**Hand-over note: crop-spraying drone, contractor visit**

The customer is a spraying contractor with small, steep and wet plots that a tractor can't enter. They want a crop-spraying multirotor drone. They fly the machines themselves and pay for every repair. We would build 2,500 a year.

What they need:

- Carry 10 L (10 kg) of spray and put out at least 1.5 L/min.
- Take off below 25 kg, the limit of their licence class.
- Hover with a full tank for 0.16 h on one battery, drawing about 3,250 W.
- If one rotor quits at full weight, hold height and land under control.
- Open, fit within a 2.4 m circle, because they fly from a trailer deck.
- Pack down to 900 x 900 x 550 mm for the pickup, by one person without tools.
- Survive level landings at 3 g, fully loaded.
- Get hosed down every evening. Spray mist and dust are everywhere.
- Blades break most often. Changing one in the field may take one hand tool.

They already own batteries and want to keep them: 195 x 151 x 70 mm, 3.8 kg, 44.4 V, 12 Ah. The plug is on one long side, 78 mm off its middle and 48 mm up. They swap packs with gloves on.

Cost to make should stay under 3,500 euros without the battery.

The maker is a plastics moulder with a light-metal shop. Its moulding machines have slides at right angles only and no unscrewing cores, and it doesn't work carbon fibre.

# The design

## What the weight limit and a dead rotor ask for

I size thrust and landing loads at the limit: 25 kg x 9.81 = 245 N. The dead rotor settles the rotor count, so I compare layouts that fit the 2.4 m circle.

| Layout | Largest propeller | With one rotor out |
|---|---|---|
| Four rotors | about 990 mm | can't stay level |
| Six rotors | 800 mm | the opposite one must idle too; four carry 245 / 4 = 61 N each |
| Eight rotors | 533 mm chosen | seven still balance |

Neighbouring rotors turn opposite ways. With 50 N motors and one rotor dead, its own hand gives 50 + 50 + 41 N and the other hand 50 + 50 + 21 + 21 N. That balances in pitch, roll and yaw, and lifts 283 N. Eight small motors cost more than four large ones, but four fail the brief.

The rotors stand on a 1,520 mm circle, 582 mm apart, so 533 mm propellers pass with 49 mm between tips.

## Folding eight rotors into a pickup

Eight straight arms from the body would be about 620 mm long. Folded down, they would need more height than the 550 mm allowed. Folded sideways, they would reach far outside the 900 mm square.

So four fixed tubes run to corner forks 385 mm from the centre, and each fork carries two folding arms. From hinge to rotor is 386 mm. One arm of each pair folds 98° and lies inside; the other folds 86° and lies outside. The outermost pods then span about 796 mm.

The hinge must carry 50 N x 0.386 m = 19.3 N m. A toggle latch across the 32.5 mm stub would pull with 19.3 / 0.0325 = 590 N, and its wear would show as rotor tilt. I use a threaded sleeve that covers the whole joint. It unscrews by hand and slides back 42 mm. A 30° cone inside it centres the arm and draws the end faces together. An O-ring in its tail grips the tube against loosening. Creep and fatigue of this moulded joint have yet to be worked out.

## Tubes without carbon fibre

Carbon would suit the arms, but the maker can't work it and the cost aim speaks against buying it. Aluminium 6061-T6 adds about 0.4 kg by estimate.

- Inner tube, 38 x 1.2 mm: two rotors give 100 N x 0.592 m = 59 N m at the hole for the locating bolt, or 54 MPa.
- Outer tube, 28 x 1 mm: 50 N x 0.349 m = 17.5 N m at the cross-pin hole, or 37 MPa.

The alloy yields at 240 MPa or more; fatigue at the holes' edges is still to be calculated.

Two 2 mm plates, 43 mm apart, hold the four inner tubes in slit seats.

## Rotor drive

| | Torque | Speed | Shaft power |
|---|---|---|---|
| Hover at 22.8 kg, 28 N | 0.8 N m | 3,500 rpm | 293 W |
| Hover at 25 kg, 31 N | 0.88 N m | 3,660 rpm | 337 W |
| Peak, 50 N | 1.43 N m | 4,700 rpm | 704 W |

A bought 920 W outrunner of 130 rpm/V turns the propeller directly. Its no-load speed is 130 x 44.4 = 5,770 rpm, so no gearbox is needed. With a stator stack of 10 mm it would be rated for 0.8 N m continuously and 1.3 N m at peak. Above 22.8 kg it would hover up to 10% over its continuous rating, and with one rotor dead it would leave 255 / 245, or 4%, to steer with. Torque grows with the stack, so I take 12 mm: 0.8 x 12 / 10 = 0.96 N m continuously and 1.3 x 12 / 10 = 1.56 N m at peak. That covers hover at 25 kg and the full 50 N, and leaves 283 / 245, or 15%. As these ratings are scaled, the order must hold the supplier to at least 0.88 and 1.43 N m. The longer stack adds about 31 g to each motor, 0.25 kg in all. The motor's heat and the full 50 N are to be tested. Thrust passes through the shaft's head, circlip and shim into the lower of two 688 bearings.

At full speed each blade pulls on its pin with about 760 N. The 6 mm steel pin is held at both ends: 760 / (2 x 28.3 mm²) = 13 MPa in shear. The blade's moulded eye is weaker: 760 / ((18 - 6.25) x 4.5 mm²) = 14 MPa on average, to which notch, fatigue and creep must be added before release. The blades swing on these pins, so they fold for transport.

## Cooling through the mist

Vents in the pods would let spray onto the motor controllers. Instead, a fan ring on each motor draws air from one filter under the tail, through the arm and into the pod. The air leaves by a chimney that stands 11.7 mm above the pod's lid, under the stator. Each pod has three drains, and the boards are to be varnished.

## Tank, battery and legs

The battery could sit on top of the body, but there it would cover the satellite aerial. It goes on the tank, under the body, and slides in from the rear with 5.5 mm above it. Stops, a latch and a strap hold it.

The tank hangs between four legs that lean 18°. A 3 g landing puts 25 x 9.81 x 3 / 4 = 184 N on each leg and about 20 N m at its upper socket. In a 20 x 1 mm tube that is about 90 MPa at the rivet hole.

One diaphragm pump feeds four bought nozzles under the side rotors: 4 x 0.43 = 1.7 L/min. The tank is empty in about 6 minutes. The pump's bypass opens at 4.5 bar.

## Pieces and how they are made

| Pieces | Material | Process, and what it asks |
|---|---|---|
| Arm tubes, legs, skids, stalks | aluminium 6061-T6 | sawn, arm tubes and legs also jig-drilled; straight and round |
| Core plates | aluminium 6061-T6 | laser-cut; flat |
| Arm seats | aluminium 6063-T6 | extruded, sawn; one constant section |
| Motor feet, bell caps, hub clamps, leg mounts | aluminium A380 | die-cast, fits machined; draft along the die's pull |
| Forks, hinge ends, sleeves, pods, tank brackets, tray | PA6-GF30 | injection-moulded |
| Blades | PA6-GF30 | injection-moulded, one mould per hand |
| Body shells | PC-ABS | injection-moulded, 2 mm walls |
| Tank | HDPE | rotationally moulded, fittings welded on |
| Collars, lead bushes | EPDM | moulded |

The cost aim decides the motor metalwork: 60,000 feet, caps and clamps a year are cast, not milled from solid. The machine limits decide other shapes too. The fork's two stubs splay at 42.5° to each side, which slides at right angles can't core, so it is two halves, dowelled, bonded and bolted. The sleeve's 36 x 3 thread is cut on a lathe.

## Wires and hoses

Each rotor has its own 20 A fuse on the power board. Its lead runs inside the tubes and through the hinge, gripped by rubber bushes. Spray hoses of 8 mm follow the arms outside, with slack at the hinges. The cables of the pump and of a bought radar altimeter on the tank's front climb the legs to sealed sockets. The battery plug is the only isolator.

## Assembly and service

1. Build motors, corners, landing gear and tank as groups.
2. Set the power board and the corners on the lower plate, add the other boards, then bolt on the upper plate.
3. Screw on the motors, then lower shell and landing gear.
4. Slide in the tank, fit the spray stalks and hoses, and close the cover.
5. Fit blades and battery.

Two M3 screws release a hub clamp and both blades under it. A broken arm tube is bonded and pinned, so that repair is workshop work.

## Check against the brief

| Target | Verdict |
|---|---|
| 10 L of spray | Met: 0.358 m inside length x about 0.031 m² mean section = 11 L |
| 1.5 L/min | Met: 1.7 |
| Below 25 kg | To be weighed. The mass budget is 12.6 + 10 = 22.6 kg, but the pieces with wires and hoses add up to about 14.8 kg, so 24.8 kg, which leaves only 0.2 kg |
| 0.16 h hover at 3,250 W | Missed at the 24.8 kg that the pieces add up to: about 0.143 h. At 22.6 kg it would be 533 Wh / 3,250 W = 0.164 h, with no reserve. So 24.8 - 22.6 = 2.2 kg must come out of the pieces. If it can't be found, the buyer is to be asked whether about 0.14 h will do, as the tank is empty after 0.1 h |
| One rotor out | Thrust, time aloft and control to be tested. By the motors' peak rating 283 N stand against 245 N, but holding 245 N takes up to 50 x 245 / 283 = 43 N from one motor, or 1.24 N m, which is above its continuous 0.96 N m. How long it bears that has to be worked out first; if too short for a landing, the stack must grow |
| 2.4 m circle | Met: 2,053 mm over the tips |
| 900 x 900 x 550 mm | Met: about 796 x 796 x 484 mm |
| Packed by one person, no tools | Sleeves and hinges work by hand; effort to be tested |
| 3 g landing | Leg tubes hold: about 90 MPa against a yield of at least 240; castings and joints to be tested |
| Hosing down, mist and dust | To be tested, the filter's clogging too |
| Blade change, one tool | Met: one 2.5 mm hex key |
| Existing battery | Size met: 196.2 mm between the rails, 5.5 mm above. The plug's place is met; the buyer is to be asked whether it is a QS8, and whether the packs have a 125 A slow fuse and can give 145 A. Swapping it with gloves to be tested |
| 3,500 euros | Not costed, which must be done before release. Aluminium tubes, castings and moulded blades serve it |

Weak spots that stay open:

- Weight is the main one, and the aluminium tubes are part of it.
- The motor currents disturb the compass by an estimated 3.6 µT in hover. The flight board corrects for this from the reported currents, which needs testing.
- Full thrust on all rotors draws about 145 A through a 125 A slow fuse, so it is for seconds only. A blown fuse would stop all eight rotors, so after those seconds the flight board holds the sum of the reported currents below 125 A, at the price of some climbing thrust. How many seconds the fuse allows must be read from its curve.
- The friction that holds a folded arm, about 2 N m, is worked out and not yet tried.

Open point, not yet in the model that follows:

- The weight saving: which pieces can give up 2.2 kg and still carry their loads has to be worked out. It holds up release, unless the buyer accepts the shorter hover and the machine stays below 25 kg on the scales.

design.py (build123d, millimetres) builds the pieces and their assembly, and ends with product, the parts list, where each made piece names the folder of its shop programs. Its other words: bodies: what moves as one, the first standing still; joins: how the copies of a body hold; joints: a tree, each at 0 in the pose drawn; stops: copies that meet at the end of a range; order: each copy with the way it comes from, and how far; show: about six seconds of the product at work; limbs: a latch, tab or flap that bends as part of its piece; carries: the load of its use; yearly: how many are made in a year; spec: the ratings, loads, sizes and flows of such a product; drives: what moves each axis; tools: tool points with their payload; balances: it walks, flies, swims or balances; harnesses: wires and cables with their ends, holds and runs, cut to length. Part 1 of 3:

FILE: design.py
"""Crop-spraying octocopter: four forked arms, eight folding rotors, a 10 litre tank and four nozzles.

It stands on its skids with the nose (the radar's end) toward -y.
"""

import functools
import math

from build123d import *


def sin(degrees):
    return math.sin(math.radians(degrees))


def cos(degrees):
    return math.cos(math.radians(degrees))


def tan(degrees):
    return math.tan(math.radians(degrees))


UP = (Align.CENTER, Align.CENTER, Align.MIN)
DOWN = (Align.CENTER, Align.CENTER, Align.MAX)
CUT = Mode.SUBTRACT
BOTH = (1, -1)
FLIP, ALONG_X = Rot(X=180), Rot(Y=90) * Rot(Z=180)  # ALONG_X lays a piece's z along x and turns its x upward
DRAFT = 1  # mouldings
FIT_DRAFT = 0.6  # moulded sockets and spigots
DIE_DRAFT = 3  # die castings
M3_CLEAR, M4_CLEAR = 3.4, 4.5
PILOT, TAPPING_CLEAR, SUNK_HEAD = 2.4, 3.1, 5.5  # for 2.9 mm thread-forming screws
GLUE = 0.05  # least bond line
RIVET_HOLE = 3.3  # for 3.2 mm blind rivets
GRIP = 0.6  # on the diameter of rubber that holds by its own spring

# Airframe
WHEELBASE = 1520
ARM_Z = 420  # the arms' axes over the ground
CORNER_R = 385  # centre to fork
MOTOR_AHEAD, MOTOR_ASIDE = WHEELBASE / 2 * cos(22.5) - CORNER_R, WHEELBASE / 2 * sin(22.5)
ARM_LEN = math.hypot(MOTOR_AHEAD, MOTOR_ASIDE)
SPLAY = math.degrees(math.atan2(MOTOR_ASIDE, MOTOR_AHEAD))
INNER_D, INNER_WALL, INNER_FROM = 38, 1.2, 88
OUTER_D, OUTER_WALL, OUTER_LEN = 28, 1, 315
BUSH_FLANGE, BUSH_LEN, BUSH_WALL, BUSH_EYE = 2, 7, 2, 6  # grips on the arm leads
ROOT_EYE, TIP_EYE = 9, 8  # from the tube's axis
NOZZLE_ARMS = (0, 3, 4, 7)
AERIAL_CORNERS = (0, 2)
HUB_ANGLE = (103, 71, 114, 99, 112, 93, 104, 80)  # each propeller hub, from +x
BLADE_SWING = (-7, -8, 0, 10, 4, 10, 0, -11)  # each first blade from its hub; the second hangs the other way

# Corner fork: x runs outward along the inner tube
FORK_HALF, FORK_WALL = 23, 2.2
FORK_SOCKET_D, FORK_MOUTH, FORK_SEAT = 44, -72, -30
FORK_PLAN = [(-70, 13, 3), (-58, 22.5, 5), (-13, 37, 5), (-5, 29, 4), (-13, 8, 6)]
FORK_BOLTS = (-21, -42, -63)
FORK_SCREWS = [(x, side * y) for x, y in ((-54, 18), (-14, 30)) for side in BOTH]
FORK_DOWELS, DOWEL_D, DOWEL_LEN = FORK_SCREWS[2:], 4, 12  # they line up the halves' threads and pin holes
DOWEL_SLOT = 5  # the upper half takes one dowel in a slot, which points at the other
FORK_PLATE_T = 2
BADGE_D, BADGE_Z, DRAIN_D = 16, 18.5, 6
INNER_LEN = CORNER_R + FORK_SEAT - INNER_FROM

# Arm hinge and lock: x runs from the fork's centre along the outer arm
FOLD = 98  # the arm then lies inside its neighbour, along a side of the square
PIVOT_X, STUB_END, STUB_D, STUB_BORE = 44, 65, 32.5, 27
LEAD_IN, LOCK_CONE = 1.5, 30  # the chamfers of stub and sleeve; their angle, and that of the sleeve's seat
LOCK_THREAD, LOCK_PITCH, THREAD_FROM, THREAD_TO = 36, 3, 24, 33
THREAD_DEPTH, THREAD_TIP, THREAD_PLAY = 1, 0.6, 0.2
TUBE_X, HINGE_FLOOR = 74.5, 3.5
PLUG_D, PLUG_LEN, PLUG_WALL = OUTER_D - 2 * OUTER_WALL - 4 * GLUE, 45, 3  # the hinge end inside the tube
GATE_SINK = 0.7  # a flat on its collar keeps the gate's stub clear of the sleeve
CROSS_PIN_X, CROSS_PIN_D = 81, 3  # under the locked sleeve
EAR_R, EAR_IN, EAR_OUT, PIN_D, PIN_LEN = 6.5, 7, 12.5, 5, 32
EAR_EYE = PIN_D - 0.03  # the spring pin presses in it, and brakes the arm with about 2 N m
SLOT_ROOT = 35.15  # where the ears stop the fold
CHEEK_EDGE = 8.5  # from the axis; the slot's cheeks end there in a land of 1 mm
LOCK_PLAY, LOCK_TRAVEL = 0.1, 42
ORING_CORD, ORING_ROOM, ORING_GROOVE, ORING_X = 2, 1.65, 2.5, 85
ORING_LEAD, ORING_LEAD_ANGLE, ORING_LEAD_R = 1.6, 15, 2  # the ring's lead-in on the outer tube's ends, to ISO 3601-2
SLEEVE_END, SLEEVE_D, SLEEVE_LOBES, SLEEVE_RIBS = 88, 42, 4, (27, 36, 45, 54, 63)  # fine ribs, in degrees from each lobe
RING_X, RING_LEN, RING_EYE = SLEEVE_END + LOCK_TRAVEL, 8, 27
HOSE_D = 8

# Motor pod: origin on the motor's axis, at the height of the arm's
POD_R, POD_HALF, POD_WALL = 38, 18, 2.4
POD_BAND, POD_STEP = 9.5, 0.3  # the raised band round its middle
LID_T, LID_LIP = 1.6, 2
POD_RIM = POD_HALF - LID_T
POD_DRAINS, POD_DRAIN_D = [(31, 0), (-12, 29), (-12, -29)], 2
POD_SOCKET_D, POD_MOUTH = 33, -80
POD_BLEND = [(-54, 16, 15.5), (-41, 17.2, 15.8), (-28, 21, 16)]  # from socket to cup: x, half width, half height
POD_SEAT = TUBE_X + OUTER_LEN + BUSH_FLANGE - ARM_LEN
POD_PIN_X, POD_PIN_Z = -73, 20.5
POD_LUGS, POD_LUG_Z, POD_LUG_HALF, POD_SLIT = (-74, -60), -20.5, 6.5, 1
LENS_W, LENS_H, LENS_Z = 44, 14, 2
LENS_GATE, LENS_PIP_D, LENS_PIP_LEN = (28.5, 18, LENS_Z), 2.6, 4.2  # a pip inside the pod takes the gate
MOTOR_SCREW_R, MOTOR_SCREW_SINK = 29, 3
ESC_R, ESC_Z, BOARD_T = 33, -9, 1.6
ESC_HOLES = [(0, 29), (0, -29)]
SUPPLY_PADS, PHASE_PADS = [(-13, 6 * k - 9) for k in range(4)], [(3, 7.8 * (k - 1)) for k in range(3)]

# Motor, in the pod's frame
FAN_FROM, VENT_TOP, RING_TOP, VANES = 18.8, 22.5, 26, 32
FAN_BORE, FAN_SPIGOT, BOSS_R, BOSS_TOP = 66.8, 2.7, 3.6, 25
CHIMNEY_R, CHIMNEY_WALL, SPOKE_W, LEAD_R = 17, 1.3, 4, 14.4  # air and leads pass up to the stator's hub
BEARING_BORE, BEARING_D, BEARING_W = 8, 16, 5  # 688 bearings
BEARING_Z, BEARING_PRESS, JOURNAL_PLAY = (19, 38), 0.01, 0.01  # the outer rings are pressed in, and the shaft slides through the inner ones
TOWER_D, STATOR_SEAT, TOWER_TOP = 24, 21, BEARING_Z[1] + BEARING_W
STATOR_D, STATOR_H, STATOR_Z, SLOTS, POLES = 60, 12, 30, 24, 28
BELL_D, BELL_WALL, BELL_FROM, BELL_TO, CAP_TOP = 67, 1.2, 27, 46, 52
SHAFT_FROM, SHAFT_HEAD_Z, SHAFT_TO, SHAFT_HEAD_D, SHIM_T = 16, 50.5, 51.8, 10, 0.5
CLIP_Z, CLIP_GROOVE, CLIP_GROOVE_W, CLIP_T = BEARING_Z[0] - SHIM_T, 7.6, 0.9, 0.8  # DIN 471 groove
SHAFT_CHAMFER, SHAFT_PRESS, SPIGOT_END, GATE_LAND = 0.4, 0.02, 42.5, 2.4

# Propeller, 21 x 7 inch: 28 N at 3500 rpm, 50 N at 4700, when each blade pulls on its pin with 760 N
PROP_D = 533
BLADE_PIVOT, ROOT_R, ROOT_T, WASHER_T = 22, 9, 4.5, 0.5
POST_D, POST_LEN, POST_Z, POST_FIT, POST_SOCKET = 6, 16, 45.5, 0.02, 3.4  # steel pivot pins, tight in the bell cap and sliding in the clamp
WAVE_ROOM = 0.85  # for the wave washer (0.5 thick, 1.3 high when free) that keeps a blade where it is put
ROOT_Z = CAP_TOP + WAVE_ROOM + WASHER_T + ROOT_T / 2
BLADE_LEN = PROP_D / 2 - BLADE_PIVOT
CLAMP_GAP, CLAMP_T, HUB_SCREW_X = ROOT_T + 2 * WASHER_T + WAVE_ROOM, 3, 9
CLAMP_TOP, HUB_SCREW_Z = 12, 9
CLAMP_PLAN = [(31, 4.5, 2), (26, 9.5, 5), (14, 9.5, 4), (7, 6, 3)]
CLAMP_RIB = [(29, 5.2, 3)]
BLOCK_L, BLOCK_W, BLOCK_R = 25, 11, 2  # the clamp's middle, which stops the blades
STOP_X, STOP_Y = BLOCK_L / 2 - BLOCK_R - BLADE_PIVOT, BLOCK_W / 2 - BLOCK_R
BLADE_FOLD = math.degrees(math.atan2(STOP_Y, STOP_X) - math.asin((ROOT_R + BLOCK_R) / math.hypot(STOP_X, STOP_Y)))
# From the pivot: leading edge, trailing edge, thickness, edge thickness, pitch angle, rise, camber
BLADE_ROWS = [
    (7, 8.7, -8.7, 4.3, 3.4, 0, 0, 0),
    (17, 9.2, -10.5, 4.3, 2.6, 2, 0.2, 0.3),
    (30, 11, -22, 4.2, 1.4, 9, 1.8, 1.4),
    (42, 12.5, -32, 4.1, 1, 16, 3, 2.5),
    (54, 13, -34, 4, 1, 19, 3.2, 3.1),
    (80, 12.5, -31, 3.7, 1, 15.5, 3.2, 3.1),
    (130, 10.5, -24, 3.1, 0.9, 10.5, 3, 2.4),
    (190, 8, -16, 2.4, 0.9, 7.5, 2.6, 1.6),
    (BLADE_LEN, 5.5, -8.5, 1.7, 0.9, 6, 2.4, 0.9),
]
BLADE_STATIONS = 36

# Body: origin at the height of the arms
SHELL_WALL, SHELL_DRAFT, SHELL_EDGE_R, SEAM = 2, 2, 4, 1.4
SHELL_NOOK_R = SHELL_WALL / 2  # where two walls meet; the other side is rounded with one wall more
SEAL_T, SEAL_W = 2, 4  # closed-cell foam
BODY_X, BODY_END, BODY_CORNER = 120, 118, 140
HORN_Y = 125
BODY_DIAGONAL = BODY_CORNER * math.sqrt(2)
BODY_PLAN = [(BODY_X, BODY_DIAGONAL - BODY_X), (BODY_DIAGONAL - HORN_Y, HORN_Y), (62, HORN_Y), (55, BODY_END)]
ROOF = [(46, 28), (64, 36), (80, 36), (130, 27)]  # half section: x, height
BELLY = [(56, 40), (66, 48), (76, 48), (130, 31)]  # half section: x, depth
BOX_HALF, BOX_FROM, BOX_DEPTH = 50, 50, 66
POCKET_X, POCKET_HALF, POCKET_DEPTH = 83, 68, 30
COLLAR_D, COLLAR_SEAT, COLLAR_SQUEEZE = 46, 42, 0.25
COVER_SCREWS = [(side * x, y) for x, y in ((71, 95), (107, -23)) for side in BOTH]
LAMP_W, LAMP_H, LAMP_Z = 18, 26, -46
PINHOLE, PINHOLE_D = Pos(32, BODY_END - 1, -20) * Rot(X=-90 - SHELL_DRAFT) * Pos(0, 36), 2  # beside the lamp
FILTER_W, FILTER_L, FILTER_T, FILTER_BED, FILTER_Y, GRILLE_SCREW_X = 56, 36, 4, 3, 80, 32
GRILLE_W, GRILLE_L, GRILLE_Z = 2 * GRILLE_SCREW_X + 11, FILTER_L + 6, SHELL_WALL - BOX_DEPTH  # it lies flush, clear of the battery's way
LEAD_Y, LEAD_D, LEAD_HOLE, GLAND_THREAD, GLAND_H = -90, 7.6, 6, 16, 23  # 16 mm2 battery leads
BATTERY_LEADS = [(side * 15, LEAD_Y) for side in BOTH]
RADAR_OUTLET, PANEL_THREAD, PANEL_FACE, PANEL_TAIL, PANEL_PLAY = (42, -100), 10, 6, 9, 0.2  # M8 sockets to IEC 61076-2-104
PUMP_OUTLET = Pos(BOX_HALF + 1, 98, -20) * Rot(Y=90 + SHELL_DRAFT) * Pos(35.5, 0)  # in the tail box's side

# Core
PLATE_T, CORE_HALF = 2, 21.5
PLATE_X, PLATE_Y, PLATE_CORNER = 114, 112, 134
SEAT_LEN, SEAT_HALF, SEAT_BOLT, SEAT_GAP = 45, 28, 24.5, 3
SEAT_HOLES = [(x, side * SEAT_BOLT) for x in (8, SEAT_LEN - 8) for side in BOTH]
SEAT_KEY, KEY_HOLE = (SEAT_LEN / 2, 0), 3.1  # a bolt through plates, seat and tube sets each arm's roll and reach
WEB_W, WEB_T = 25, 8
POWER_STANDOFF, DAMPER_H, NAV_STANDOFF = 8, 15, 40
POWER_Z = POWER_STANDOFF - CORE_HALF
FLIGHT_Z = POWER_Z + BOARD_T + DAMPER_H
NAV_Z, NAV_X, NAV_SIZE = NAV_STANDOFF - CORE_HALF, -79, (40, 34)
STACK_HOLES = [(37, 0), (0, 37), (-37, 0), (0, -37)]
POWER_HOLES = STACK_HOLES + [(0, LEAD_Y), (-21, 88)]
NAV_HOLES = [(15.5, -12.5), (-15.5, 12.5)]
POWER_PLAN = [(46, 16), (16, 46), (16, 48), (28, 60), (28, 96)]
FLIGHT_PLAN = [(42, 5), (5, 42)]
VOLTS, ROTOR_AMPS, PUMP_AMPS = 44.4, 9, 2.5  # hovering with a full tank
PINS = {
    "link": ["+5V", "GND", "PACK_SENSE", "PUMP", "LAMP", "PUMP_SENSE", "GND"],  # seven ways, so that it and the navigation lead can't change places
    "navigation": ["+3V3", "GNSS_RX", "GNSS_TX", "SCL", "SDA", "GND"],
    "radar": ["+5V_RADAR", "GND", "RADAR_RX", "RADAR_TX"], "pump": ["+12V", "PUMP_RETURN"], "rotor": ["VBAT", "GND", "SIGNAL_RETURN", "PWM"], "phases": ["U", "V", "W"],
}
CONTACTS = {"radar": (1, 3, 2, 4), "pump": (1, 3)}  # of these nets in the M8 sockets to IEC 61076-2-104: supply on 1, return on 3

# Landing gear
GEAR_D, GEAR_WALL, SOCKET_D = 20, 1, 26
SKID_X, SKID_HALF, PAD_D = 222, 250, 34
PAD_WALL = (PAD_D - GEAR_D) / 2 - GLUE
LEG_Y, LEG_LEAN = 50, 18
LEG_FROM, LEG_LEN = 12.5, 368  # along the leg, from the skid's axis
TEE_HALF, TEE_TOP, TEE_RIVET = 20, 44, 33
MOUNT_AT = (ARM_Z - POCKET_DEPTH - PAD_D / 2) / cos(LEG_LEAN)
MOUNT_X = SKID_X - MOUNT_AT * sin(LEG_LEAN)
MOUNT_T, MOUNT_LEN, MOUNT_RIVET = 5, 40, 362
MOUNT_FLOOR = LEG_FROM + LEG_LEN - MOUNT_AT
SPACER_D, SPACER_LEN = 8, POCKET_DEPTH - CORE_HALF - PLATE_T  # they take the legs' load past the shell
WEB_X, WEB_Y, WEB_PITCH = 100.5, 32, 17
MOUNT_HOLES = [(WEB_X + i * WEB_PITCH / 2, j * WEB_Y) for i in BOTH for j in BOTH]
BRACKET_AT, BRACKET_HALF, BRACKET_BACK, BRACKET_HOLES_Z = 216, 12, 13.5, 6
LADDER_RAILS, LADDER_RUNGS, TANK_SCREW_Y = (16, 32), (-21, 0, 21), 26
EYE_X, EYE_Y, EYE_D = 3, 78, 14
CONE_FROM, PAD_RING_FROM, PAD_FROM, PAD_TO, SKID_END = 128, 153, 165, 228, 255

# Tank: origin in the middle of its top
TANK_Z, TANK_WALL, TANK_R = 271, 3, 20
TANK_HALF, TANK_FRONT, TANK_REAR = 154, -180, 184
KEEL_Y, KEEL_Z, BOW_SLOPE, STERN_SLOPE = 25, -159, 18, 18
SHOULDER_Y, SHOULDER_SLOPE = -95, 25
NECK_AT, NECK_D, NECK_PITCH, NECK_H, NECK_BORE = 43, 60, 3, 20, 50
GASKET_T, GASKET_ROOM = 2, 1.6
CAP_SKIRT, CAP_THREAD, CAP_BORE, CAP_CEILING = 16, 11, 56.6, 2.3
SUMP_D, SUMP_Z, SUMP_FROM, SUMP_TO, STRAINER_END = 24, -168, 34, 54, 9
SUMP_HOLE, SPOUT_THREAD, SPOUT_PITCH, SPOUT_LEN, SPOUT_BORE, UNION_LEN = 16, 24, 2, 13, 13, 9
INSERT_D, INSERT_LEN, INSERT_FLANGE, INSERT_FLANGE_D = 10, 9, 1, 16
TRAY_HALF, TRAY_FRONT, TRAY_REAR, TRAY_T, TRAY_FOOT = 106, -80, 213, 2.5, 4
TRAY_ROOT_R = 1.2  # at the foot of rails and stops, under the battery's rounded edge
TRAY_SCREWS = [(i * 85, j * 55) for i in BOTH for j in BOTH]
BATTERY = (195, 151, 70)
BATTERY_SOCKET = (-78, 48)  # x and height on its front
STRAP_W, STRAP_T = 25, 1.5
LATCH_W, LATCH_ROOT, LATCH_END, LATCH_BARB, LATCH_SLOT = 24, 16, 100, 3, 3
RADAR = (94, 42, 18)
RADAR_Y, RADAR_TOP, RADAR_SCREW_X, RADAR_INSERT_Z, SHEET_T = -136, -121, 25, -66, 3
PUMP_AT, PUMP_DROP, PUMP_PORT_X, PUMP_PORT = 118, 21, -4, 28
PUMP_SCREWS = [(22, 21), (22, -21)]
PUMP_TEE_Y, PUMP_TEE_HALF = 52, 21
BYPASS_BAR = 4.5

# Spray stalk, in the pod's frame
STALK_X, STALK_D, STALK_WALL, STALK_TOP, STALK_LEN = -27, 16, 1, -46, 104
HEAD_D, HEAD_LEN, HEAD_FLANGE, HEAD_SCREW_Y = 21, 42, 6, 14
PORT_Z, PORT_X, PORT_D, PORT_PITCH, PORT_FACE, FITTING_LEN = -18, -12, 9.73, 0.907, 15.6, 21  # G1/8 port to ISO 1179-1


def outline(points, plane=Plane.XZ):
    """A closed outline on a plane; a third number rounds that corner."""
    clockwise = sum(a[0] * b[1] - a[1] * b[0] for a, b in zip(points, points[1:] + points[:1])) < 0
    with BuildSketch(plane) as sketch:
        Polygon(*[p[:2] for p in (points[::-1] if clockwise else points)], align=None)
        for u, v, radius in (p for p in points if len(p) == 3):
            fillet(sketch.vertices().sort_by_distance((u, v, 0))[0], radius)
    return sketch.sketch


def across_x(half):
    """An outline that is symmetric about its first axis."""
    return half + [(p[0], -p[1], *p[2:]) for p in reversed(half)]


def across_y(half):
    """An outline that is symmetric about its second axis."""
    return half + [(-p[0], *p[1:]) for p in reversed(half)]


def four_ways(quarter):
    return across_x(across_y(quarter))


def tube(diameter, wall, length, holes=()):
    """A tube along z; holes: (z, diameter, through both walls or only the one at +x)."""
    with BuildPart() as piece:
        with BuildSketch():
            Circle(diameter / 2)
            Circle(diameter / 2 - wall, mode=CUT)
        extrude(amount=length)
        for z, d, through in holes:
            with Locations(Pos(0, 0, z) * Rot(Y=90)):
                Cylinder(d / 2, 2 * diameter, align=Align.CENTER if through else UP, mode=CUT)
    return piece.part


# ---------------------------------------------------------------- arms

INNER_HOLES = [(SEAT_KEY[0], KEY_HOLE, True), *[(INNER_LEN - FORK_SEAT + x, M3_CLEAR, True) for x in FORK_BOLTS[1:]]]
OUTER_HOLES = [(CROSS_PIN_X - TUBE_X, CROSS_PIN_D, True), (ARM_LEN + POD_PIN_X - TUBE_X, 3.2, False)]


def make_inner_tube():
    return tube(INNER_D, INNER_WALL, INNER_LEN, INNER_HOLES)


def make_outer_tube():
    r = OUTER_D / 2
    with BuildPart() as piece:
        add(tube(OUTER_D, OUTER_WALL, OUTER_LEN, OUTER_HOLES))
        for end, z in ((0, ORING_LEAD), (OUTER_LEN, OUTER_LEN - ORING_LEAD)):
            revolve(outline([(r, z), (r, end), (r - ORING_LEAD * tan(ORING_LEAD_ANGLE), end)]), Axis.Z, mode=CUT)
        rims = piece.edges().filter_by(GeomType.CIRCLE).group_by(Axis.Z)
        fillet(rims[1] + rims[-2], ORING_LEAD_R)
    return piece.part


def lead_bush(diameter, wall, eyes):
    """Goes into a tube's end at z = 0. Its slit eyes grip the leads, and the air passes between them."""
    r = diameter / 2 - wall
    with BuildPart() as bush:
        revolve(outline([(r - BUSH_WALL, -BUSH_FLANGE), (diameter / 2 - 0.1, -BUSH_FLANGE), (diameter / 2 - 0.1, 0), (r + GRIP / 2, 0),
                         (r + GRIP / 2, BUSH_LEN - BUSH_FLANGE, 0.8), (r - BUSH_WALL, BUSH_LEN - BUSH_FLANGE)]), Axis.Z)
        with BuildSketch(Plane.XY.offset(-BUSH_FLANGE)):
            with Locations(*eyes):
                Circle(BUSH_EYE / 2 + 1.5)
        extrude(amount=BUSH_LEN)
        with BuildSketch(Plane.XY.offset(-BUSH_FLANGE)):
            with Locations(*[Pos(x, y) * Rot(Z=math.degrees(math.atan2(y, x))) for x, y in eyes]):
                Circle(BUSH_EYE / 2)
                Rectangle(BUSH_EYE, 1.3, align=(Align.MAX, Align.CENTER))
        extrude(amount=BUSH_LEN, mode=CUT)
    return bush.part


def make_root_bush():
    return lead_bush(INNER_D, INNER_WALL, [(-ROOT_EYE, side * ROOT_EYE) for side in BOTH])


def make_tip_bush():
    return lead_bush(OUTER_D, OUTER_WALL, [(TIP_EYE, 0)])


def lock_r(x):
    """Stub and hinge end form one slender cone, over which the sleeve slides."""
    return STUB_D / 2 + (STUB_END - x) * tan(FIT_DRAFT)


def seat_x(r):
    """Where the cone on which the sleeve seats has that radius."""
    return TUBE_X - (r - PLUG_D / 2) / tan(LOCK_CONE)


def fork_socket(past=1):
    """The room for the inner tube, which runs on to the fork's centre as the way for air and wires."""
    seat, mouth, ball = INNER_D / 2 + GLUE, FORK_MOUTH - past, STUB_BORE / 2 + 0.5
    wide = seat + (FORK_SEAT - FORK_MOUTH) * tan(FIT_DRAFT)
    with BuildPart() as room:
        revolve(outline([(mouth, 0), (mouth, wide + 0.6), (FORK_MOUTH, wide + 0.6), (FORK_MOUTH + 0.6, wide), (FORK_SEAT, seat),
                         (FORK_SEAT, seat - 1.6), (1, ball), (6, ball - 5), (6, 0)], Plane.XY), Axis.X)
    return room.part


def stub_room(past=1):
    """The bore of a stub, and the slot toward +y in which the hinge end's ears swing."""
    end = STUB_END + past
    with BuildPart() as room:
        revolve(outline([(0, 0), (0, STUB_BORE / 2 - 0.4), (end, STUB_BORE / 2 - 0.4 + end * tan(FIT_DRAFT)), (end, 0)], Plane.XY), Axis.X)
        back = -EAR_R - 0.3
        extrude(outline([(SLOT_ROOT, back), (end, back - (end - SLOT_ROOT) * tan(FIT_DRAFT)), (end, 24), (SLOT_ROOT, 24)], Plane.XY), STUB_BORE, both=True)
        cheeks = [(x, EAR_OUT + 0.15 + (x - PIVOT_X) * tan(FIT_DRAFT)) for x in (0, end)]
        extrude(outline(across_x(cheeks)), STUB_BORE, both=True, mode=Mode.INTERSECT)
    return room.part


def lock_helix(play, first, turns):
    """Turns of the lock's thread, along z from the sleeve's mouth."""
    crest, root = LOCK_THREAD / 2 + play, LOCK_THREAD / 2 - THREAD_DEPTH - 0.1
    tip = (THREAD_TIP + play) / 2
    section = outline(across_x([(root, tip + (crest - root) * tan(30)), (crest, tip)])).face()
    turn = Solid.sweep(section, Edge.make_helix(LOCK_PITCH, LOCK_PITCH, crest), is_frenet=True)
    return [Pos(Z=(k + 0.5) * LOCK_PITCH) * turn for k in range(first, first + turns)]


def stub():
    neck = LOCK_THREAD / 2 - THREAD_DEPTH
    reach = STUB_END - PIVOT_X
    with BuildPart() as piece:
        revolve(outline([(0, 0), (0, neck), (THREAD_TO, neck), (THREAD_TO + 0.5, lock_r(THREAD_TO)), (STUB_END - LEAD_IN, lock_r(STUB_END - LEAD_IN)),
                         (STUB_END, STUB_D / 2 - LEAD_IN * tan(LOCK_CONE)), (STUB_END, 0)], Plane.XY), Axis.X)
        for turn in lock_helix(0, 0, 2):
            add(Pos(THREAD_FROM, 0) * ALONG_X * turn)
        with BuildSketch():  # the folding side is rounded about the pivot
            with Locations((PIVOT_X, -1)):
                Rectangle(reach + 2, reach + 2, align=Align.MIN)
            with Locations((PIVOT_X, 0)):
                Circle(reach - 0.3, mode=CUT)
            with Locations((SLOT_ROOT, CHEEK_EDGE)):
                Rectangle(STUB_END - SLOT_ROOT, reach, align=Align.MIN)
        extrude(amount=LOCK_THREAD, both=True, mode=CUT)
    return piece.part


def paired(shape):
    """A shape of the left stub, and the same turned over for the right one."""
    return [Rot(Z=SPLAY) * shape, Rot(Z=-SPLAY) * Rot(X=180) * shape]


def fork_half(slotted):
    # The fork is two bonded halves, as the moulding machine has no slanted slides
    plan, web = across_x(FORK_PLAN), 1.6
    with BuildPart() as half:
        extrude(outline(plan, Plane.XY), FORK_HALF, taper=FIT_DRAFT)  # walls and bosses that carry a fork plate
        with BuildSketch(Plane.XY.offset(web)):
            add(outline(plan, Plane.XY))
            offset(amount=-FORK_WALL - 0.3)
        extrude(amount=FORK_HALF, taper=-FIT_DRAFT, mode=CUT)
        with Locations(*FORK_SCREWS):
            Cone(4.4, 4.1, FORK_HALF, align=UP)
        with Locations(*[(x, 0) for x in FORK_BOLTS]):
            Cone(3.9, 3.6, FORK_HALF, align=UP)
        revolve(outline([(FORK_MOUTH, 0), (FORK_MOUTH, FORK_SOCKET_D / 2, 0.8), (FORK_SEAT, FORK_SOCKET_D / 2), (2, LOCK_THREAD / 2 - 0.5), (8, 10), (8, 0)], Plane.XY), Axis.X)
        add(paired(stub()))
        Cone(BADGE_D / 2 + 1, BADGE_D / 2, BADGE_Z, align=UP)
        add([fork_socket(), *paired(stub_room())], mode=CUT)
        split(bisect_by=Plane.XY)
        with Locations(*FORK_SCREWS):
            Cone(1.95, 1.7, FORK_HALF - 11, align=UP, mode=CUT)
        with Locations(*FORK_DOWELS):
            Cylinder(DOWEL_D / 2, DOWEL_LEN / 2 + 0.3, align=UP, mode=CUT)
            Cone(DOWEL_D / 2 + 0.4, DOWEL_D / 2, 0.4, align=UP, mode=CUT)
        if slotted:
            for lead, depth, taper in ((0, DOWEL_LEN / 2 + 0.3, 0), (0.4, 0.5, 45)):
                with BuildSketch():
                    with Locations(FORK_DOWELS[1]):
                        SlotOverall(DOWEL_SLOT + 2 * lead, DOWEL_D + 2 * lead, rotation=90)
                extrude(amount=depth, taper=taper, mode=CUT)
        with Locations(*[(x, y, FORK_HALF) for x, y in FORK_SCREWS]):
            Cylinder(PILOT / 2, 9, align=DOWN, mode=CUT)
        with Locations(*[(x, 0) for x in FORK_BOLTS]):
            Cylinder(M3_CLEAR / 2, FORK_HALF, align=UP, mode=CUT)
    return half.part


def reamed_fork(slotted):
    with BuildPart() as fork:
        add(fork_half(slotted))
        with Locations(*paired(Pos(PIVOT_X, 0))):
            Cylinder(PIN_D / 2, 2 * FORK_HALF, mode=CUT)
    return fork.part


def make_upper_fork():
    return reamed_fork(slotted=True)


def make_lower_fork():
    with BuildPart() as fork:
        add(reamed_fork(slotted=False))
        Cylinder(DRAIN_D / 2, FORK_HALF, align=UP, mode=CUT)  # seat of the aerial, or of a blanking plug
    return fork.part


def make_fork_plate():
    holes, rib = FORK_SCREWS + [(x, 0) for x in FORK_BOLTS], 1
    with BuildPart() as plate:
        extrude(outline(across_x(FORK_PLAN), Plane.XY), FORK_PLATE_T + rib, taper=DRAFT)
        with BuildSketch(Plane.XY.offset(FORK_PLATE_T)):  # fields between the rim and two ribs
            add(outline(across_x(FORK_PLAN), Plane.XY))
            offset(amount=-1.6)
            with Locations(*[Pos(-40, side * 12) * Rot(Z=side * 14) for side in BOTH]):
                Rectangle(80, 1.6, mode=CUT)
        extrude(amount=rib, mode=CUT)
        with Locations(*holes):
            Cylinder(M3_CLEAR / 2, FORK_PLATE_T, align=UP, mode=CUT)
    return plate.part


def make_hinge_end(drilled=True):
    """Origin at the pivot. Its plug is bonded and pinned in the outer tube."""
    face, root, lean = STUB_END - PIVOT_X, TUBE_X - PIVOT_X, tan(FIT_DRAFT)
    floor, end, collar, bore = face + HINGE_FLOOR, root + PLUG_LEN, lock_r(seat_x(STUB_D / 2)), PLUG_D / 2 - PLUG_WALL
    with BuildPart() as piece:
        with BuildSketch():
            Circle(EAR_R)
            add(outline(across_x([(0, EAR_R), (face, EAR_R + face * lean)]), Plane.XY))
        extrude(amount=EAR_OUT + 1, both=True)
        ear = [(-EAR_R, EAR_IN + (face + EAR_R) * lean), (face, EAR_IN), (face, EAR_OUT + face * lean), (-EAR_R, EAR_OUT - EAR_R * lean)]
        extrude(outline(ear) + outline([(x, -z) for x, z in ear]), 2 * EAR_R, both=True, mode=Mode.INTERSECT)
        revolve(outline([(face, 0), (face, STUB_D / 2), (seat_x(collar) - PIVOT_X, collar), (root, PLUG_D / 2), (end - 1, PLUG_D / 2), (end, PLUG_D / 2 - 0.6),
                         (end, bore + (end - floor) * tan(DRAFT), 0.8), (floor, bore), (floor, 0)], Plane.XY), Axis.X)
        with BuildSketch(Plane.YZ.offset(face)):  # way for wires and air
            Circle(bore)
            Rectangle(PLUG_D, 2 * EAR_IN, mode=Mode.INTERSECT)
        extrude(amount=HINGE_FLOOR, mode=CUT)
        flat = STUB_D / 2 - GATE_SINK
        extrude(outline([(flat, 0), *across_x([(flat - 6 * tan(DRAFT), 6), (STUB_D, 6)])], Plane.YZ.offset(face)), root - face, mode=CUT)
        if drilled:
            Cylinder(EAR_EYE / 2, STUB_D, mode=CUT)
            with Locations((CROSS_PIN_X - PIVOT_X, 0)):
                Cylinder(CROSS_PIN_D / 2, STUB_D, mode=CUT)
    return piece.part


NUT_BORE, NUT_LEN = LOCK_THREAD - 2 * (THREAD_DEPTH - THREAD_PLAY), THREAD_TO - THREAD_FROM
RELIEF_D, RELIEF_TO = LOCK_THREAD + 3 * THREAD_PLAY, NUT_LEN + 1.5 * LOCK_PITCH
FUNNEL_TO = RELIEF_TO + 5  # a cone behind the relief pulls a nearly open arm into line
FUNNEL_D, MOUTH_D = 2 * (lock_r(THREAD_FROM + FUNNEL_TO) + LOCK_PLAY), NUT_BORE + 2 * LEAD_IN * tan(LOCK_CONE)
ORING_SEAT = OUTER_D + 2 * ORING_ROOM


def make_lock_sleeve(threaded=True):
    """Along z, from its mouth. Its cone centres the hinge end and draws it hard against the stub; the O-ring in its tail brakes it on the tube."""
    # The thread is cut and has a relief, as the moulding machine has no unscrewing core
    length, seat, collar, tail = SLEEVE_END - THREAD_FROM, seat_x(STUB_D / 2) - THREAD_FROM, RELIEF_TO + 1.5, OUTER_D / 2 + 0.35
    bore = lambda z: lock_r(THREAD_FROM + z) + LOCK_PLAY
    cone = [(r, seat_x(r) - THREAD_FROM) for r in (tail, bore(seat))]
    relief = [(NUT_BORE / 2, RELIEF_TO), (RELIEF_D / 2, RELIEF_TO), (RELIEF_D / 2, NUT_LEN), (NUT_BORE / 2, NUT_LEN)]
    nut = [*relief, (NUT_BORE / 2, LEAD_IN), (MOUTH_D / 2, 0)] if threaded else [(NUT_BORE / 2 - 0.3, 0)]
    with BuildPart() as lobe:
        extrude(outline(across_x([(18, 5.5), (SLEEVE_D / 2 - 0.7, 3.6, 1)]), Plane.XY.offset(collar)), seat - collar, taper=FIT_DRAFT)
    with BuildPart() as sleeve:
        revolve(outline([(0, 0), (SLEEVE_D / 2, 0), (SLEEVE_D / 2 - 0.25, collar), (bore(collar) + 2.6, collar + 4), (bore(seat) + 2.6, seat + 1),
                         (tail + 3.3, seat + 6), (tail + 3, length), (0, length)]), Axis.Z)
        with PolarLocations(0, SLEEVE_LOBES):
            add(lobe.part)
        for angle in SLEEVE_RIBS:
            with Locations((0, 0, collar)), PolarLocations(bore(seat) + 2.6, SLEEVE_LOBES, angle):
                Cone(1, 0.7, seat - collar, align=UP)
        revolve(outline([(0, 0), (0, length), (tail - 0.15, length), *cone, (FUNNEL_D / 2, FUNNEL_TO), *nut]), Axis.Z, mode=CUT)
        if threaded:
            with Locations((0, 0, ORING_X - THREAD_FROM)):
                Cylinder(ORING_SEAT / 2, ORING_GROOVE, mode=CUT)
            for turn in lock_helix(THREAD_PLAY, -1, 4):
                add(turn, mode=CUT)
    return sleeve.part


def make_arm_ring():
    """Stops the unscrewed sleeve, and carries the hose in its eye."""
    with BuildPart() as ring:
        with BuildSketch() as plan:
            Circle(OUTER_D / 2 + 2.2)
            Rectangle(RING_EYE, 3, align=(Align.MIN, Align.CENTER))
            with Locations((RING_EYE, 0)):
                Circle(HOSE_D / 2 + 2.2)
        extrude(amount=RING_LEN / 2, both=True, taper=DRAFT)
        for x, r in ((0, OUTER_D / 2 + GLUE), (RING_EYE, HOSE_D / 2 + 0.1)):
            with Locations(Pos(x, 0), Pos(x, 0) * Rot(X=180)):
                Cone(r, r + RING_LEN / 2 * tan(DRAFT), RING_LEN / 2, align=UP, mode=CUT)
    return ring.part


def pod_room(past=1):
    r, floor = POD_R - POD_WALL, POD_WALL - POD_HALF
    with BuildPart() as room:
        revolve(outline([(0, floor), (r + floor * tan(DRAFT), floor, 1.2), (r + (POD_HALF + past) * tan(DRAFT), POD_HALF + past), (0, POD_HALF + past)]), Axis.Z)
    return room.part


def pod_socket(past=1):
    """As moulded; it is drilled to the tube's size."""
    r = OUTER_D / 2
    with BuildPart() as room:
        revolve(outline([(POD_MOUTH - past, 0), (POD_MOUTH - past, r + 0.6), (POD_MOUTH, r + 0.6), (POD_MOUTH + 0.75, r - 0.15), (POD_SEAT, r - 0.65),
                         (POD_SEAT, r - 1.5), (-31, r - 1.7), (-31, 0)], Plane.XY), Axis.X)
    return room.part


def lens_window(gap=0.0, length=20):
    with BuildPart() as window:
        with BuildSketch(Plane.YZ.offset(26.5)):
            with Locations((0, LENS_Z)):
                RectangleRounded(LENS_W - 2 * gap, LENS_H - 2 * gap, 6.5 - gap)
        extrude(amount=length, taper=-DRAFT)
    return window.part


def make_pod(drilled=True):
    band, rim, neck = POD_R - POD_BAND * tan(DRAFT), POD_R - POD_HALF * tan(DRAFT) - POD_STEP, POD_SOCKET_D / 2
    with BuildPart() as lug:
        with BuildSketch(Plane.XY.offset(-10)):
            RectangleRounded(9, 2 * POD_LUG_HALF + 0.4, 1.5)
        extrude(amount=POD_LUG_Z + 6, taper=DRAFT)
    with BuildPart() as pod:
        revolve(outline([(0, -POD_HALF), (rim, -POD_HALF, 3), (band - POD_STEP, -POD_BAND - POD_STEP), (band, -POD_BAND), (POD_R, 0),
                         (band, POD_BAND), (band - POD_STEP, POD_BAND + POD_STEP), (rim, POD_HALF), (0, POD_HALF)]), Axis.Z)
        revolve(outline([(POD_MOUTH, 0), (POD_MOUTH, neck + 0.7, 0.6), (POD_MOUTH + 2, neck + 0.7), (POD_MOUTH + 2.7, neck), (-30, neck), (-30, 0)], Plane.XY), Axis.X)
        loft([Plane.YZ.offset(x) * Face(Wire([Edge.make_ellipse(wide, high)])) for x, wide, high in POD_BLEND])
        with Locations(*[(x, 0) for x in POD_LUGS]):
            add(lug.part)
        with Locations((POD_PIN_X, 0)):
            Cone(4.2, 3.3, POD_PIN_Z, align=UP)
        add([pod_room(), pod_socket(), lens_window()], mode=CUT)
        with BuildSketch(Plane.XY.offset(-10)):  # the clamp's slit
            with Locations((POD_MOUTH, 0)):
                Rectangle(60, POD_SLIT)
        extrude(amount=-20, taper=-DRAFT, mode=CUT)
        floor = Pos(Z=1 - POD_HALF)
        with Locations(floor):
            with PolarLocations(MOTOR_SCREW_R, 4, 45):
                Cone(4.2, 3.6, 2 * POD_HALF - 1, align=UP)
                Cone(4.8, 4.7, MOTOR_SCREW_SINK + 3, align=UP)
            with Locations(*ESC_HOLES):
                Cone(2.8, 2.6, ESC_Z + POD_HALF - 1, align=UP)
            with Locations(*[(STALK_X, side * (HEAD_SCREW_Y)) for side in BOTH]):
                Cone(3.1, 3, 6.5, align=UP)
        with Locations(Pos(Z=-POD_HALF)):
            with PolarLocations(MOTOR_SCREW_R, 4, 45):
                Cone(M3_CLEAR / 2, M3_CLEAR / 2 + 0.35, 2 * POD_HALF, align=UP, mode=CUT)
                Cone(3.2, 3.1, MOTOR_SCREW_SINK, align=UP, mode=CUT)
            with Locations(*[(STALK_X, side * HEAD_SCREW_Y) for side in BOTH]):
                Cylinder(PILOT / 2, 8, align=UP, mode=CUT)
            with Locations(*POD_DRAINS):
                Cylinder(POD_DRAIN_D / 2, POD_WALL, align=UP, mode=CUT)
        with Locations((0, 0, POD_RIM)):  # the motor foot is its lid
            Cone(POD_R, POD_R + LID_T, LID_T, align=UP, mode=CUT)
        with Locations(*[(x, y, ESC_Z) for x, y in ESC_HOLES]):
            Cylinder(0.9, 6.5, align=DOWN, mode=CUT)
        if drilled:
            with Locations(Plane.YZ.offset(POD_MOUTH)):
                Cylinder(OUTER_D / 2, POD_SEAT - POD_MOUTH, align=UP, mode=CUT)
            with Locations(Plane.YZ.offset(POD_SEAT)):
                Cone(OUTER_D / 2, 0, OUTER_D / 2 / tan(59), align=UP, mode=CUT)
            with Locations((POD_PIN_X, 0)):
                Cylinder(1.5, POD_PIN_Z, align=UP, mode=CUT)  # M3; the screw's end keys the tube
            with Locations(*[Pos(x, 0, POD_LUG_Z) * Rot(X=-90) for x in POD_LUGS]):
                Cylinder(TAPPING_CLEAR / 2, 10, align=UP, mode=CUT)
                Cylinder(PILOT / 2, 10, align=DOWN, mode=CUT)
    return pod.part


def make_lens():
    with BuildPart() as lens:
        add(lens_window(GLUE))
        Cylinder(POD_R + 1, 2 * POD_HALF, mode=Mode.INTERSECT)
        Cylinder(POD_R - 1.8, 2 * POD_HALF, mode=CUT)
        with Locations(Pos(LENS_GATE) * ALONG_X):
            Cone(LENS_PIP_D / 2, LENS_PIP_D / 2 + LENS_PIP_LEN * tan(DRAFT), LENS_PIP_LEN, align=UP)
    return lens.part


def make_fork_plug():
    with BuildPart() as plug:
        revolve(outline([(0, 4), (DRAIN_D / 2 - 0.3, 4), ((DRAIN_D + GRIP) / 2, 3), ((DRAIN_D + GRIP) / 2, 0), (5, 0), (5, -1.5, 1), (0, -1.5)]), Axis.Z)
    return plug.part


def make_aerial():
    """Hangs from z = 0."""
    with BuildPart() as aerial:
        revolve(outline([(0, 5), (DRAIN_D / 2 - GLUE, 5), (DRAIN_D / 2 - GLUE, 0), (6.5, 0), (6.5, -14), (4, -18), (5.5, -110, 3), (0, -110)]), Axis.Z)
    return aerial.part


# ---------------------------------------------------------------- motor and propeller


def make_motor_foot(machined=True):
    """The pod's lid, with the tower for stator and bearings. The only way through it is the chimney round the tower, which ends under the stator's hub."""
    lean, stock = tan(DIE_DRAFT), 0.4
    seat, bore, waist = STATOR_SEAT / 2, (BEARING_D - BEARING_PRESS) / 2, BEARING_D / 2 - 1
    edge, lip, top, splay = POD_R - 0.4, POD_R - POD_WALL + 0.1, STATOR_Z - 0.3, 0.45
    tower = [(TOWER_D / 2 + splay, POD_HALF), (TOWER_D / 2, STATOR_Z)]
    if machined:
        tower += [(seat - 0.02, STATOR_Z), (seat - 0.02, TOWER_TOP - 0.5), (seat - 0.52, TOWER_TOP), (bore + 0.3, TOWER_TOP), (bore, TOWER_TOP - 0.3), (bore, BEARING_Z[1]),
                  (waist, BEARING_Z[1]), (waist, BEARING_Z[0] + BEARING_W), (bore, BEARING_Z[0] + BEARING_W), (bore, POD_HALF + 0.3), (bore + 0.3, POD_HALF)]
    else:
        tower += [(seat + stock + 0.3, STATOR_Z + stock), (seat + stock, TOWER_TOP), (bore - stock, TOWER_TOP), (waist - stock, BEARING_Z[1] - 1),
                  (waist - stock - 0.6, VENT_TOP + 2), (bore - stock - 0.3, VENT_TOP), (bore - stock, POD_HALF)]
    with BuildPart() as foot:
        revolve(outline([(CHIMNEY_R - splay, POD_HALF), (CHIMNEY_R, top), (CHIMNEY_R + CHIMNEY_WALL, top), (CHIMNEY_R + CHIMNEY_WALL + splay, POD_HALF, 1),
                         (edge, POD_HALF), (edge, POD_RIM), (lip, POD_RIM), (lip - 0.3, POD_RIM - LID_LIP), (lip - 1.4, POD_RIM - LID_LIP), (lip - 1.7, POD_RIM),
                         (CHIMNEY_R - splay + 0.2, POD_RIM, 0.5)]), Axis.Z)
        with BuildSketch(Plane.XY.offset(POD_HALF)):
            with PolarLocations((MOTOR_SCREW_R + seat) / 2, 4, 45):
                Rectangle(MOTOR_SCREW_R - seat, SPOKE_W)
        extrude(amount=BOSS_TOP - POD_HALF - 1, taper=DIE_DRAFT)
        with Locations(Pos(Z=POD_HALF)), PolarLocations(MOTOR_SCREW_R, 4, 45):
            Cone(BOSS_R, BOSS_R - (BOSS_TOP - POD_HALF) * lean, BOSS_TOP - POD_HALF, align=UP)
        revolve(outline(tower), Axis.Z)
        if machined:
            with PolarLocations(MOTOR_SCREW_R, 4, 45):
                Cylinder(1.5, BOSS_TOP, align=UP, mode=CUT)  # M3
    return foot.part


def make_stator():
    with BuildPart() as stator:
        with BuildSketch():
            Circle(19.3)
            Circle(CHIMNEY_R - 0.3, mode=CUT)  # air passes between the hub's spokes
            Circle(TOWER_D / 2 + 0.3)
            with PolarLocations(LEAD_R, 4):
                Rectangle(6, 3)
            with Locations((LEAD_R, 0)):  # the leads leave here
                Rectangle(6, 8)
            with PolarLocations(23.5, SLOTS):
                Rectangle(11, 2.4)
            with PolarLocations(STATOR_D / 2 - 0.8, SLOTS):
                Rectangle(1.3, 5.8)
            Circle(STATOR_SEAT / 2, mode=CUT)
        extrude(amount=STATOR_H)
        with Locations((0, 0, STATOR_H / 2)):
            with PolarLocations(23.9, SLOTS):  # coils
                Box(8.4, 4.4, STATOR_H + 5)
    return stator.part


def make_magnet_ring():
    inside = BELL_D / 2 - BELL_WALL
    with BuildPart() as ring:
        add(tube(BELL_D, BELL_WALL, BELL_TO - BELL_FROM))
        with Locations((0, 0, STATOR_Z - BELL_FROM)):
            with PolarLocations(inside - 0.8, POLES):
                Box(2, 5.4, STATOR_H, align=UP)
    return ring.part


def make_fan_ring():
    """Turns with the bell, and draws air from the body's filter through arm and pod, up the stator's hub and down between the coils."""
    spigot, top, under = BELL_D / 2 - BELL_WALL - GLUE, BELL_FROM + FAN_SPIGOT, BOSS_TOP + 0.7
    with BuildPart() as fan:
        revolve(outline([(FAN_BORE / 2, VENT_TOP), (POD_R, VENT_TOP), (POD_R - 0.1, RING_TOP, 1), (BELL_D / 2 + 0.5, BELL_FROM), (spigot, BELL_FROM),
                         (spigot - 0.05, top, 0.4), (spigot - 1.3, top), (spigot - 1.2, under), (FAN_BORE / 2 - 0.1, under, 0.5)]), Axis.Z)
        with BuildSketch(Plane.XY.offset(VENT_TOP)):
            with PolarLocations((POD_R + FAN_BORE / 2) / 2, VANES):
                Rectangle(4.2, 1.6)
        extrude(amount=FAN_FROM - VENT_TOP, taper=DRAFT)
    return fan.part


def make_bell_cap(machined=True):
    """Carries the magnet ring and the propeller; the vanes under it throw the air from the stator's hub out over the coils."""
    r, spigot, under = BELL_D / 2, BELL_D / 2 - BELL_WALL - 0.03, CAP_TOP - 2
    bore, nose = ((BEARING_BORE - SHAFT_PRESS) / 2, TOWER_TOP) if machined else (0, TOWER_TOP - 0.4)
    rim = [(spigot, BELL_TO), (spigot, SPIGOT_END + 0.5), (spigot - 0.5, SPIGOT_END)] if machined else [(spigot + 0.5, BELL_TO), (spigot + 0.3, SPIGOT_END)]
    with BuildPart() as cap:
        revolve(outline([(bore, nose), (bore, SHAFT_HEAD_Z), (SHAFT_HEAD_D / 2 + 0.25, SHAFT_HEAD_Z), (SHAFT_HEAD_D / 2 + 0.35, CAP_TOP),
                         (r - 3.2, CAP_TOP), (r - 1.9, CAP_TOP - 1.3), (r - 0.9, CAP_TOP - 1.3), (r - 0.1, CAP_TOP - 2.2),
                         (r, BELL_TO + GATE_LAND), (r, BELL_TO), *rim, (spigot - 1.8, SPIGOT_END),
                         (spigot - 2.2, under, 1), (8, under), (5.9, TOWER_TOP + 1.5), (5.1, TOWER_TOP + 0.7), (5.05, nose)]), Axis.Z)
        with BuildSketch(Plane.XY.offset(under)):
            with PolarLocations(19, 10):
                Rectangle(15, 1.8)
        extrude(amount=-4, taper=DIE_DRAFT)
        with Locations(*[(side * BLADE_PIVOT, 0, POST_Z) for side in BOTH]):
            Cone(5.2, 5.5, under - POST_Z, align=UP)
        with Locations(*[(side * HUB_SCREW_X, 0, under) for side in BOTH]):
            Cone(3.3, 3.6, 5, align=DOWN)
        if machined:
            with Locations(*[(side * HUB_SCREW_X, 0, CAP_TOP) for side in BOTH]):
                Cylinder(1.5, 8, align=DOWN, mode=CUT)  # M3
            with Locations(*[(side * BLADE_PIVOT, 0, CAP_TOP) for side in BOTH]):
                Cylinder((POST_D - POST_FIT) / 2, 8, align=DOWN, mode=CUT)
        else:
            with Locations(*[(side * BLADE_PIVOT, 0, POST_Z) for side in BOTH]):
                Cone(2.5, 2.1, under - POST_Z, align=UP, mode=CUT)
    return cap.part


def make_motor_shaft():
    """The thrust goes from the bell cap into its head, and by circlip and shim into the lower bearing."""
    r, neck = BEARING_BORE / 2, SHAFT_HEAD_Z - SHAFT_FROM
    with BuildPart() as shaft:
        Cylinder(r, neck, align=UP)
        with Locations((0, 0, neck)):
            Cylinder(SHAFT_HEAD_D / 2, SHAFT_TO - SHAFT_HEAD_Z, align=UP)
        ends = shaft.edges().filter_by(GeomType.CIRCLE).sort_by(Axis.Z)
        chamfer([ends[0], ends[-1]], SHAFT_CHAMFER)
        for z in (CLIP_Z - SHAFT_FROM, neck):  # for the circlip, and for the grinding wheel to run out
            revolve(outline([(CLIP_GROOVE / 2, z), (r, z), (r, z - CLIP_GROOVE_W), (CLIP_GROOVE / 2, z - CLIP_GROOVE_W)]), Axis.Z, mode=CUT)
    return shaft.part

def make_hub_clamp(machined=True):
    """Stands on the bell cap, and ties the upper ends of the two blade pins together."""
    with BuildPart() as clamp:
        extrude(outline(four_ways(CLAMP_PLAN), Plane.XY.offset(CLAMP_GAP)), CLAMP_T, taper=DIE_DRAFT)
        extrude(outline(four_ways(CLAMP_RIB), Plane.XY.offset(CLAMP_GAP + CLAMP_T)), CLAMP_TOP - CLAMP_GAP - CLAMP_T, taper=8)
        with BuildSketch(Plane.XY.offset(CLAMP_GAP)):
            RectangleRounded(BLOCK_L, BLOCK_W, BLOCK_R)
        extrude(amount=-CLAMP_GAP, taper=1.5)
        with Locations((0, 0, CLAMP_GAP)), GridLocations(3.2, BLOCK_W - 1.2, 3, 2):  # ribs on the block's sides
            Cone(0.7, 1, CLAMP_GAP, align=DOWN)
        if machined:
            with Locations(*[(side * BLADE_PIVOT, 0, CLAMP_GAP) for side in BOTH]):
                Cylinder((POST_D + POST_FIT) / 2, POST_SOCKET, align=UP, mode=CUT)
                Cylinder(POST_D / 2 - 0.1, POST_SOCKET + 0.5, align=UP, mode=CUT)
        with BuildSketch():
            RectangleRounded(9, 6, 2)
        extrude(amount=HUB_SCREW_Z, taper=4, mode=CUT)
        with Locations(*[(side * HUB_SCREW_X, 0, HUB_SCREW_Z) for side in BOTH]):
            Cone(M3_CLEAR / 2 + 0.45, M3_CLEAR / 2, HUB_SCREW_Z, align=DOWN, mode=CUT)
            Cone(3, 3.15, CLAMP_TOP - HUB_SCREW_Z, align=UP, mode=CUT)
    return clamp.part


def blade_stations():
    """The blade's rows at even steps, on smooth curves that never overshoot them."""
    pairs = list(zip(BLADE_ROWS, BLADE_ROWS[1:]))
    rates = [[(v - u) / (b[0] - a[0]) for u, v in zip(a, b)] for a, b in pairs]
    slopes = [rates[0], *([2 * p * q / (p + q) if p * q > 0 else 0 for p, q in zip(a, b)] for a, b in zip(rates, rates[1:])), rates[-1]]
    for i in range(BLADE_STATIONS):
        span = BLADE_ROWS[0][0] + (BLADE_LEN - BLADE_ROWS[0][0]) * i / (BLADE_STATIONS - 1)
        k = sum(span > row[0] for row in BLADE_ROWS[1:-1])
        step = BLADE_ROWS[k + 1][0] - BLADE_ROWS[k][0]
        t = (span - BLADE_ROWS[k][0]) / step
        yield [(1 + 2 * t) * (1 - t) ** 2 * a + t * (1 - t) ** 2 * step * p + t * t * (3 - 2 * t) * b + t * t * (t - 1) * step * q
               for a, b, p, q in zip(*pairs[k], slopes[k], slopes[k + 1])]


def aerofoil(hand, span, lead, trail, thick, edge, angle, rise, camber):
    def side(bulge, lift):
        shape = ((0, 0), (0.1, 0.62), (0.3, 1), (0.55, 0.85), (0.8, 0.43), (1, 0))
        return [Vector(span, hand * (y := lead + (trail - lead) * f), rise + y * tan(angle) + 4 * camber * f * (1 - f) + lift + bulge * h) for f, h in shape]

    back, belly = side((thick - edge) / 2, edge / 2), side((edge - thick) / 2, -edge / 2)
    steps = [0, 0.12, 0.32, 0.56, 0.8, 1]
    return Face(Wire([Edge.make_spline(back, parameters=steps), Edge.make_line(back[-1], belly[-1]),
                      Edge.make_spline(belly, parameters=steps), Edge.make_line(belly[0], back[0])]))


def blade(hand):
    """Origin at the pivot, in the middle of the root; hand 1 turns anticlockwise."""
    with BuildPart() as piece:
        with BuildSketch():
            Circle(ROOT_R)
            Rectangle(ROOT_R, 2 * ROOT_R, align=(Align.MIN, Align.CENTER))
            Circle(POST_D / 2 + 0.125, mode=CUT)
        extrude(amount=ROOT_T / 2, both=True)
        loft([aerofoil(hand, *row) for row in blade_stations()])
    return piece.part


def make_blade_ccw():
    return blade(1)


def make_blade_cw():
    return blade(-1)


# ---------------------------------------------------------------- body


def body_plan(inset):
    with BuildSketch() as plan:
        add(outline(four_ways([(x, y, 8) for x, y in BODY_PLAN]), Plane.XY))
        if inset:
            offset(amount=-inset)
    return plan.sketch


def hull(section, inset):
    """Half of the body from z = 0 up, or the room in it."""
    with BuildPart() as sides:
        extrude(body_plan(inset), BOX_DEPTH)
        draft(sides.faces().filter_by(lambda f: abs(f.normal_at().Z) < 0.5), Plane.XY, SHELL_DRAFT)
    with BuildPart() as half:
        with BuildSketch(Plane.XZ) as end_view:
            Polygon(*across_y([(section[-1][0], -10), *reversed(section)]), align=None)
            if inset:
                offset(amount=-inset, kind=Kind.INTERSECTION)
            fillet(end_view.vertices().filter_by(lambda v: abs(v.X) < BODY_X), 8)
        extrude(amount=HORN_Y + 5, both=True)
        add(sides.part, mode=Mode.INTERSECT)
        roof = [e for face in half.faces() if face.normal_at().Z > 0.5 for e in face.edges()]
        fillet([e for e in roof if sum(e.is_same(other) for other in roof) == 1], SHELL_EDGE_R - inset)
    return half.part


def tail_box(inset):
    with BuildPart() as box:
        with BuildSketch(Plane.XY.offset(-20)):
            with Locations((0, (BOX_FROM + BODY_END - 1) / 2)):
                RectangleRounded(2 * (BOX_HALF - inset) + 2, BODY_END - 1 - BOX_FROM - 2 * inset, 6 - inset)
        extrude(amount=20 - BOX_DEPTH + inset, taper=SHELL_DRAFT)
        fillet(box.faces().sort_by(Axis.Z)[0].edges(), 3 - inset)
    return box.part


def leg_pocket(inset):
    floor = Plane.XY.offset(inset - POCKET_DEPTH)
    with BuildPart() as pocket:
        with BuildSketch(floor):
            with Locations((POCKET_X + 30, 0)):
                RectangleRounded(60 + 2 * inset, 2 * (POCKET_HALF + inset), 4 + inset)
        extrude(amount=-30)
        draft(pocket.faces().filter_by(lambda f: abs(f.normal_at().Z) < 0.5), floor, SHELL_DRAFT)
        fillet(pocket.edges().group_by(Axis.Z)[-1], SHELL_NOOK_R + inset)
    return pocket.part


def belly(inset):
    """The lower half of the body, or the room in it."""
    pocket = leg_pocket(inset)
    with BuildPart() as half:
        add(hull(BELLY, inset), rotation=(180, 0, 0))
        add(tail_box(inset))
        fillet(half.edges(Select.NEW), SHELL_NOOK_R + inset)
        add([pocket, Rot(Z=180) * pocket], mode=CUT)
        fillet(half.edges(Select.NEW), SHELL_NOOK_R + SHELL_WALL - inset)
        for z, width, length, corner in ((GRILLE_Z + FILTER_BED, FILTER_W, FILTER_L, 2), (GRILLE_Z, GRILLE_W + 0.4, GRILLE_L + 0.4, 4)):  # beds of filter and grille
            with BuildSketch(Plane.XY.offset(inset + z)):
                with Locations((0, FILTER_Y)):
                    RectangleRounded(width + 2 * inset, length + 2 * inset, corner + inset)
            extrude(amount=-10, taper=-SHELL_DRAFT, mode=CUT)
    return half.part


def arm_ways(diameter):
    with BuildPart() as ways:
        with PolarLocations(BODY_CORNER, 4, 45):
            Cylinder(diameter / 2, 14, rotation=(0, 90, 0))
    return ways.part


def make_top_cover():
    seat = CORE_HALF + PLATE_T
    with BuildPart() as room:
        add(hull(ROOF, SHELL_WALL))
        with Locations(*[(x, y, seat) for x, y in COVER_SCREWS]):
            Cone(4.8, 5.3, 14, align=UP, mode=CUT)
    with BuildPart() as cover:
        add(hull(ROOF, 0))
        add([room.part, arm_ways(COLLAR_SEAT)], mode=CUT)
        split(bisect_by=Plane.XY.offset(SEAM / 2))
        with Locations(*[(x, y, seat + SHELL_WALL) for x, y in COVER_SCREWS]):
            Cone(3.1, 3.5, 14, align=UP, mode=CUT)
            Cylinder(M3_CLEAR / 2, SHELL_WALL, align=DOWN, mode=CUT)
    return cover.part


def air_slots():
    with BuildSketch() as slots:
        with GridLocations(6, 0, 9, 1):
            SlotOverall(FILTER_L - 6, 3.5, rotation=90)
    return slots.sketch


def lamp_window(gap=0.0):
    with BuildPart() as window:
        with BuildSketch(Plane.XZ.offset(5 - BODY_END)):
            with Locations((0, LAMP_Z)):
                RectangleRounded(LAMP_W - 2 * gap, LAMP_H - 2 * gap, 2)
        extrude(amount=-5)
    return window.part
